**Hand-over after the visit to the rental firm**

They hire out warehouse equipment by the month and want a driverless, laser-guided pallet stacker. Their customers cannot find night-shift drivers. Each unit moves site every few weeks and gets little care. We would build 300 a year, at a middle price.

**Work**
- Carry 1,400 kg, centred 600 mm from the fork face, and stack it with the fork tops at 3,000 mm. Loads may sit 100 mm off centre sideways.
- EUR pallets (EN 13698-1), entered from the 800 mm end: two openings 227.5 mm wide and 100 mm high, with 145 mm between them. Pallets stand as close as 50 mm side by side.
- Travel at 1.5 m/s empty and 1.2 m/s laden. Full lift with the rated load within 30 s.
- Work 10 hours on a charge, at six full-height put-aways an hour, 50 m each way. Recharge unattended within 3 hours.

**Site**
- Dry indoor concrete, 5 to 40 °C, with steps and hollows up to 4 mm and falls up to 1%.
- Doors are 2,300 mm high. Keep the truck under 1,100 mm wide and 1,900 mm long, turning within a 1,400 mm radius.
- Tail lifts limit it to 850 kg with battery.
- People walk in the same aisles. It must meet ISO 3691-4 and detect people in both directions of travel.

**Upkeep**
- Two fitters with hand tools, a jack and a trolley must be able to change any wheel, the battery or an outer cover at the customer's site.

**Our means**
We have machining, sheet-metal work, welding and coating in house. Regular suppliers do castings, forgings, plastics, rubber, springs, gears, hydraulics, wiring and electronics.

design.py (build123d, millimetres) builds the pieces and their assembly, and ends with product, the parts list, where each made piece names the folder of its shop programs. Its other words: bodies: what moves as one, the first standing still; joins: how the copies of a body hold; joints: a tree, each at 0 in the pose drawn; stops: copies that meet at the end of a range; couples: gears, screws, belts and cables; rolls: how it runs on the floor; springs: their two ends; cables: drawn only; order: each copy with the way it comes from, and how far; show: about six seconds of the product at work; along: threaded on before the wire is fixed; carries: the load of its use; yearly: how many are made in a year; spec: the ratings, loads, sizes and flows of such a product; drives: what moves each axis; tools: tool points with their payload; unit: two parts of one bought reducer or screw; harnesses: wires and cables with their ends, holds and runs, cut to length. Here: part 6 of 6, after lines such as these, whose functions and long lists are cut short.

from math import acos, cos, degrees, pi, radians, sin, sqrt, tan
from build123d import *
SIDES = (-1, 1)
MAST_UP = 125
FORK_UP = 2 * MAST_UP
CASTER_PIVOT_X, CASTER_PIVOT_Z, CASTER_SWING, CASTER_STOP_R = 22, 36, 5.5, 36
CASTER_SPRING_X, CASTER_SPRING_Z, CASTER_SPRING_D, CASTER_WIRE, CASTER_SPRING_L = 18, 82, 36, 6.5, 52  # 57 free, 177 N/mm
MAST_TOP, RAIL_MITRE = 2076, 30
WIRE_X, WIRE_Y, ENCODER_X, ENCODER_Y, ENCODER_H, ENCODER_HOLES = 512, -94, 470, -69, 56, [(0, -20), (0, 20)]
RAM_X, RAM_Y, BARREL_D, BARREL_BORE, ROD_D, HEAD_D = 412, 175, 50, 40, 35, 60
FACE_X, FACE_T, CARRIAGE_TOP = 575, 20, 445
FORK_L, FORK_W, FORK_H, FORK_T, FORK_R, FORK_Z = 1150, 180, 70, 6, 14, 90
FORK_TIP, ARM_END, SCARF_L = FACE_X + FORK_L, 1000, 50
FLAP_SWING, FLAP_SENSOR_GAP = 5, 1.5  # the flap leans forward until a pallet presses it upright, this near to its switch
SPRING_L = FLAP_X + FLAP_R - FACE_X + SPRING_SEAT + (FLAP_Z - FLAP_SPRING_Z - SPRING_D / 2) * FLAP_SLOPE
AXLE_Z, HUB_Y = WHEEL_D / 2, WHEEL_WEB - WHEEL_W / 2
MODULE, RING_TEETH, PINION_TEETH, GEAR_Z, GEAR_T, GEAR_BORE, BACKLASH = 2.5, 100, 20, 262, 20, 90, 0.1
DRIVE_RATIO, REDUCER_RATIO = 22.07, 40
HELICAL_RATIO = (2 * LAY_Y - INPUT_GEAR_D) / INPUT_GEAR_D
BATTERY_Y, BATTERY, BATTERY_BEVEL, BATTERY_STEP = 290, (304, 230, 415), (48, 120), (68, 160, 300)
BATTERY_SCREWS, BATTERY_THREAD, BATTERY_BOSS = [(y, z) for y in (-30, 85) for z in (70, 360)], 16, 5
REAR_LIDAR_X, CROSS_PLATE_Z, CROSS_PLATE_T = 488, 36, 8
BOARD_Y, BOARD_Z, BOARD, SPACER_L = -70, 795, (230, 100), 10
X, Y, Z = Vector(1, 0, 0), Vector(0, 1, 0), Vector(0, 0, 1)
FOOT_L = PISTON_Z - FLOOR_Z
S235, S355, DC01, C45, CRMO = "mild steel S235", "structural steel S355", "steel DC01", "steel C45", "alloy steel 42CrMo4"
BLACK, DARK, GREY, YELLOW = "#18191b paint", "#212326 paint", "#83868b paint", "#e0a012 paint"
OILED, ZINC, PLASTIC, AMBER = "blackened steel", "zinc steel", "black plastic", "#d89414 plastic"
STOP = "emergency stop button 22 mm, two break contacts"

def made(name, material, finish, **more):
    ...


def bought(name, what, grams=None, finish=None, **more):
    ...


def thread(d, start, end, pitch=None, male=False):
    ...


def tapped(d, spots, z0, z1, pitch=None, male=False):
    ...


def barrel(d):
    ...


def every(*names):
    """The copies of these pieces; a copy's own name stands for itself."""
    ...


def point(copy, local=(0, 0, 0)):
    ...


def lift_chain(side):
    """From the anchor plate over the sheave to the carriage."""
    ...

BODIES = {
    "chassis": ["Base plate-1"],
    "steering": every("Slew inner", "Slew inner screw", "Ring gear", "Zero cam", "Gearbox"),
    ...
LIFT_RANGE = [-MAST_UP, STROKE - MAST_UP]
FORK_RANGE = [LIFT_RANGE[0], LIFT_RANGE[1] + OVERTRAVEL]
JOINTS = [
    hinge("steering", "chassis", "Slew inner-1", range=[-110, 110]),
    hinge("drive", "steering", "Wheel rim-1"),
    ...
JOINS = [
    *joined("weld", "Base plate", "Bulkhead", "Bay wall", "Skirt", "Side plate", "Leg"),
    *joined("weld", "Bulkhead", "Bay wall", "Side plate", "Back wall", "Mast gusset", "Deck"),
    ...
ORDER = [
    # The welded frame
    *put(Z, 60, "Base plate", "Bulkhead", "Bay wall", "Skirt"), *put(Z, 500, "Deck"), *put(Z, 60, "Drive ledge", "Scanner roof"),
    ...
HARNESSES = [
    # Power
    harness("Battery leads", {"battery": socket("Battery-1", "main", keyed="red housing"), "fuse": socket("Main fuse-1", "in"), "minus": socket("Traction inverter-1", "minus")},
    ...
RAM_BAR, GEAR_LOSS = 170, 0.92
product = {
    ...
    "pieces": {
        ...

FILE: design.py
        # Electrics
        **made("Battery runner", "acetal (POM)", "white plastic"),
        **bought("Runner screw", "ISO10642 M4x12"),
        **bought("Battery", "LiFePO4 battery 24 V 180 Ah in a steel case, with management, protection and thermistors", 58000, "#2f4f7a paint",
                 threads=[thread(8, (BATTERY[0] / 2, y, z), (BATTERY[0] / 2 - BATTERY_THREAD, y, z)) for y, z in BATTERY_SCREWS]),
        **bought("Battery screw", "ISO4762 M8x25", finish=OILED),
        **made("Electrical plate", "aluminium 6061-T6", "aluminium"),
        **bought("Plate screw", "ISO4762 M4x10", finish=OILED),
        **bought("Controller", "navigation controller, 24 V 20 W, Ethernet and CAN", 900, "#30343a paint"),
        **bought("Steering drive", "servo drive 24 V, 25 A, 60 A peak, CAN, safe torque off", 650, PLASTIC),
        **bought("Safety controller", "safety controller 24 V, PL d, with inputs for stops, edge, three scanners, speed, height and angle, three 2 A outputs, "
                 "ramp-monitored safe stop 1, two force-guided 3 A brake contacts, CAN", 450, "#e8c020 plastic"),
        **bought("Traction inverter", "AC traction inverter 24 V, 90 A, 240 A peak, with 200 A pump chopper, CAN, brake output, regenerative quick stop, safe torque off",
                 1500, PLASTIC),
        **bought("Main contactor", "DC contactor 250 A with mirror contact, coil 24 V 0.5 A", 700, "#55585c plastic"),
        **bought("Main fuse", "fuse holder with 160 A fuse", 200, "#8a2a20 plastic"),
        **bought("Converter", "DC converter 24 V to 24 V, 200 W", 450, "aluminium"),
        **bought("Fuse block", "fuse block 24 V, two separate ways, with a bolt-down fuse of 30 A between studs and a blade fuse of 10 A", 160, PLASTIC),
        **bought("Unit screw", "ISO4762 M4x10", finish=OILED),
        **bought("Board spacer", "hexagon spacer M3 x 10, male and female", 2, "brass", threads=tapped(3, [(0, 0)], 0, -5, male=True) + tapped(3, [(0, 0)], SPACER_L, 3)),
        **made("Interface board", "FR4", "green plastic"),
        **bought("Board screw", "ISO4762 M3x6", finish=OILED),
        **made("Loom rail", S355, ZINC),
        **bought("Loom rail screw", "ISO4762 M4x8", finish=OILED),
        **made("Fan bracket", S235, ZINC),
        **bought("Fan bracket screw", "ISO4762 M5x10", finish=OILED),
        **bought("Fan", "fan 80 x 25, 24 V 2 W", 80, PLASTIC),
        **bought("Fan guard", "finger guard for 80 mm fan", 15, ZINC),
        **bought("Fan screw", "ISO4762 M4x30", finish=OILED),
        **bought("Wall grommet", "rubber grommet 30 x 24 x 4", 4, "black rubber", material="rubber"),
        **bought("Bulkhead grommet", "rubber grommet 30 x 24 x 12", 6, "black rubber", material="rubber"),
        **bought("Deck grommet", "rubber grommet 30 x 24 x 10", 6, "black rubber", material="rubber"),
        **bought("Tie mount", "self-adhesive cable tie mount 18 x 18", 1, PLASTIC, material="PA6"),
        # Covers and controls
        **made("Nose cover", "ABS", GREY),
        **made("Louvre panel", "ABS", GREY),
        **made("Blue lens", "PC", "#1478ff plastic"),
        **made("Hood", "ABS", GREY),
        **bought("Hood plug", "domed snap-in hole plug 18, for a hole of 12", 1, "chrome", material="PA6"),
        **made("Console", "ABS", "#26272a plastic"),
        **made("Near lens", "PC", "#20f0e8 plastic"),
        **made("Far lens", "PC", "#20f0e8 plastic"),
        **made("Lamp board", "FR4", "white plastic"),
        **bought("Lamp screw", "TAPPING 2.9x9.5"),
        **made("Switch panel", DC01, DARK),
        **made("Charge panel", DC01, DARK),
        **bought("Charge contacts", "charging contact plate, two poles, 100 A", 520, "brass"),
        **bought("Contact nut", "ISO4032 M4"),
        **bought("Contact screw", "ISO4762 M4x12", finish=OILED),
        **bought("Panel screw", "ISO7380 M5x10", finish=OILED),
        **bought("Cover screw", "ISO7380 M5x10"),
        **bought("Hood side screw", "ISO7380 M5x10"),
        **bought("Hood screw", "ISO7380 M5x12", finish=OILED),

        **bought("Stop button", STOP, 45, "#f2c81c plastic", threads=barrel(22)),
        **bought("Stop knob", STOP, 8, "#d8281e plastic"),
        **bought("Key switch", "key switch 22 mm, manual or automatic, 24 V", 50, "chrome", threads=barrel(22)),
        **bought("Power button", "power button 22 mm with ring, 24 V", 40, "chrome", threads=barrel(22)),
        **bought("Push button", "push button 16 mm, 24 V", 15, "#9aa39c plastic", threads=barrel(16)),
        **bought("Panel socket", "M12 panel socket, 4 poles", 20, "chrome", threads=barrel(16)),
        **bought("Ring nut", "ring nut M22 x 1", 3, PLASTIC, threads=tapped(22, [(0, 0)], 0, 4, 1)),
        **bought("Small ring nut", "ring nut M16 x 1", 2, ZINC, threads=tapped(16, [(0, 0)], 0, 3, 1)),
        **bought("Display", "bar display 5 inch, 24 V 3 W, RS-485, with adhesive gasket", 130, "#0c1016 plastic"),
        **bought("Speaker", "speaker 54 mm, 8 ohm 5 W, with adhesive gasket", 70, PLASTIC),
        # Load
        **bought("Pallet", "plastic pallet 1000 x 690, open bottom", 8000, "#14509c plastic", prop=True),
        **bought("Cage", "wire mesh cage 1000 x 690 x 550", 18000, "#c4c2be paint", prop=True),
    },
    "bodies": BODIES,
    "joins": JOINS,
    "joints": JOINTS,
    "stops": [{"joint": "lift", "at": LIFT_RANGE[0], "between": ["Ram piston-1", "Ram foot-1"]},
              {"joint": "lift", "at": LIFT_RANGE[1], "between": ["Stop tube-1", "Ram gland-1"]},
              {"joint": "forks", "at": FORK_RANGE[1], "between": ["Carriage cheek-1", "Crosshead-1"]},
              {"joint": "flap", "at": 0, "between": ["Pallet flap-1", "Flap lug-1"]},
              {"joint": "flap", "at": FLAP_SWING, "between": ["Pallet flap-1", "Face plate-1"]},
              *[{"joint": f"caster arm {k}", "at": side * CASTER_SWING, "between": [f"Caster arm-{k}", f"Caster fork-{k}"]} for k in (1, 2) for side in SIDES]],
    "couples": [{"follows": "forks", "drive": "lift", "ratio": 1, "cable": True},
                {"follows": "pinion", "drive": "steering", "ratio": -RING_TEETH / PINION_TEETH, "between": ["Pinion-1", "Ring gear-1"]},
                {"follows": "encoder pinion", "drive": "steering", "ratio": -RING_TEETH / PINION_TEETH, "between": ["Encoder pinion-1", "Ring gear-1"]},
                {"follows": "servo rotor", "drive": "pinion", "ratio": REDUCER_RATIO, "between": ["Reducer input-1", "Reducer output-1"], "unit": True},
                {"follows": "layshaft", "drive": "drive", "ratio": DRIVE_RATIO / HELICAL_RATIO, "between": ["Gearbox layshaft-1", "Gearbox output-1"], "unit": True},
                {"follows": "drive rotor", "drive": "layshaft", "ratio": -HELICAL_RATIO, "between": ["Gearbox input-1", "Gearbox layshaft-1"], "unit": True}],
    "springs": [{"copy": "Flap spring-1", "from": ["carriage", point("Flap spring-1")], "to": ["flap", point("Flap spring-1", (0, 0, SPRING_L))]},
                *[{"copy": f"Caster spring-{k}", "from": [f"caster arm {k}", point(f"Caster spring-{k}")],
                   "to": [f"caster {k}", point(f"Caster spring-{k}", (0, 0, CASTER_SPRING_L))]} for k in (1, 2)]],
    # Empty, the drive motor runs to 2,750 rpm and the rams at 82 mm/s; laden, they give 1.2 m/s and 56 mm/s
    "drives": [{"joint": "drive", "by": ["Drive motor-1", "Drive rotor-1"], "rated": round(5.66 * DRIVE_RATIO * GEAR_LOSS), "peak": 287,
                "speed": round(degrees(1500 / AXLE_Z)), "brake": True, "with": "steering"},
               {"joint": "steering", "by": ["Steering servo-1", "Servo rotor-1"], "rated": 225, "peak": 450, "speed": 90},
               # both rams together; the check valve holds the load
               {"joint": "lift", "by": ["Ram barrel-1", "Ram rod-1"], "rated": round(RAM_BAR / 10 * pi / 2 * ROD_D ** 2, -2), "peak": 38000, "speed": 82, "brake": True}],
    "tools": [{"on": "Face plate-1", "at": [FACE_X + 600, 0, FORK_Z + FORK_UP], "payload_kg": 1400}],
    "carries": [{"on": every("Fork"), "newtons": 13734}],
    "rolls": {"along": X, "driven_by": "drive",
              "wheels": [["drive", "Wheel tyre-1"], *[[f"load roller {k}", f"Roller tyre-{k}"] for k in range(1, 5)],
                         *[[f"caster wheel {k}", f"Caster wheel-{k}"] for k in (1, 2)]]},
    "cables": [*[lift_chain(side) for side in SIDES],
               {"d": 1.5, "finish": OILED, "through": [["chassis", [WIRE_X, WIRE_Y, CROSS_PLATE_Z + CROSS_PLATE_T + ENCODER_H], Z], ["carriage", point("Wire clip-1", (0, 0, 12)), Z]]}],
    "harnesses": HARNESSES,
    "order": ORDER,
    "show": [{"move": {"drive": 300}, "seconds": 1.2}, {"move": {"steering": 90}, "seconds": 0.8}, {"move": {"steering": 0, "lift": 900}, "seconds": 2},
             {"move": {"lift": 0}, "seconds": 1.5}, {"move": {"drive": 0}, "seconds": 1.2}],
    "spec": {"grams": 740000, "size": [FORK_TIP, None, MAST_TOP], "volts": 24, "run_hours": 10,
             "flows": [{"of": "oil", "bar": RAM_BAR, "in": point("Burst valve-1", (0, 0, 22)), "out": point("Ram foot-1", (0, 0, FOOT_L + MAST_UP / 2)), "bore": 6}]},
}
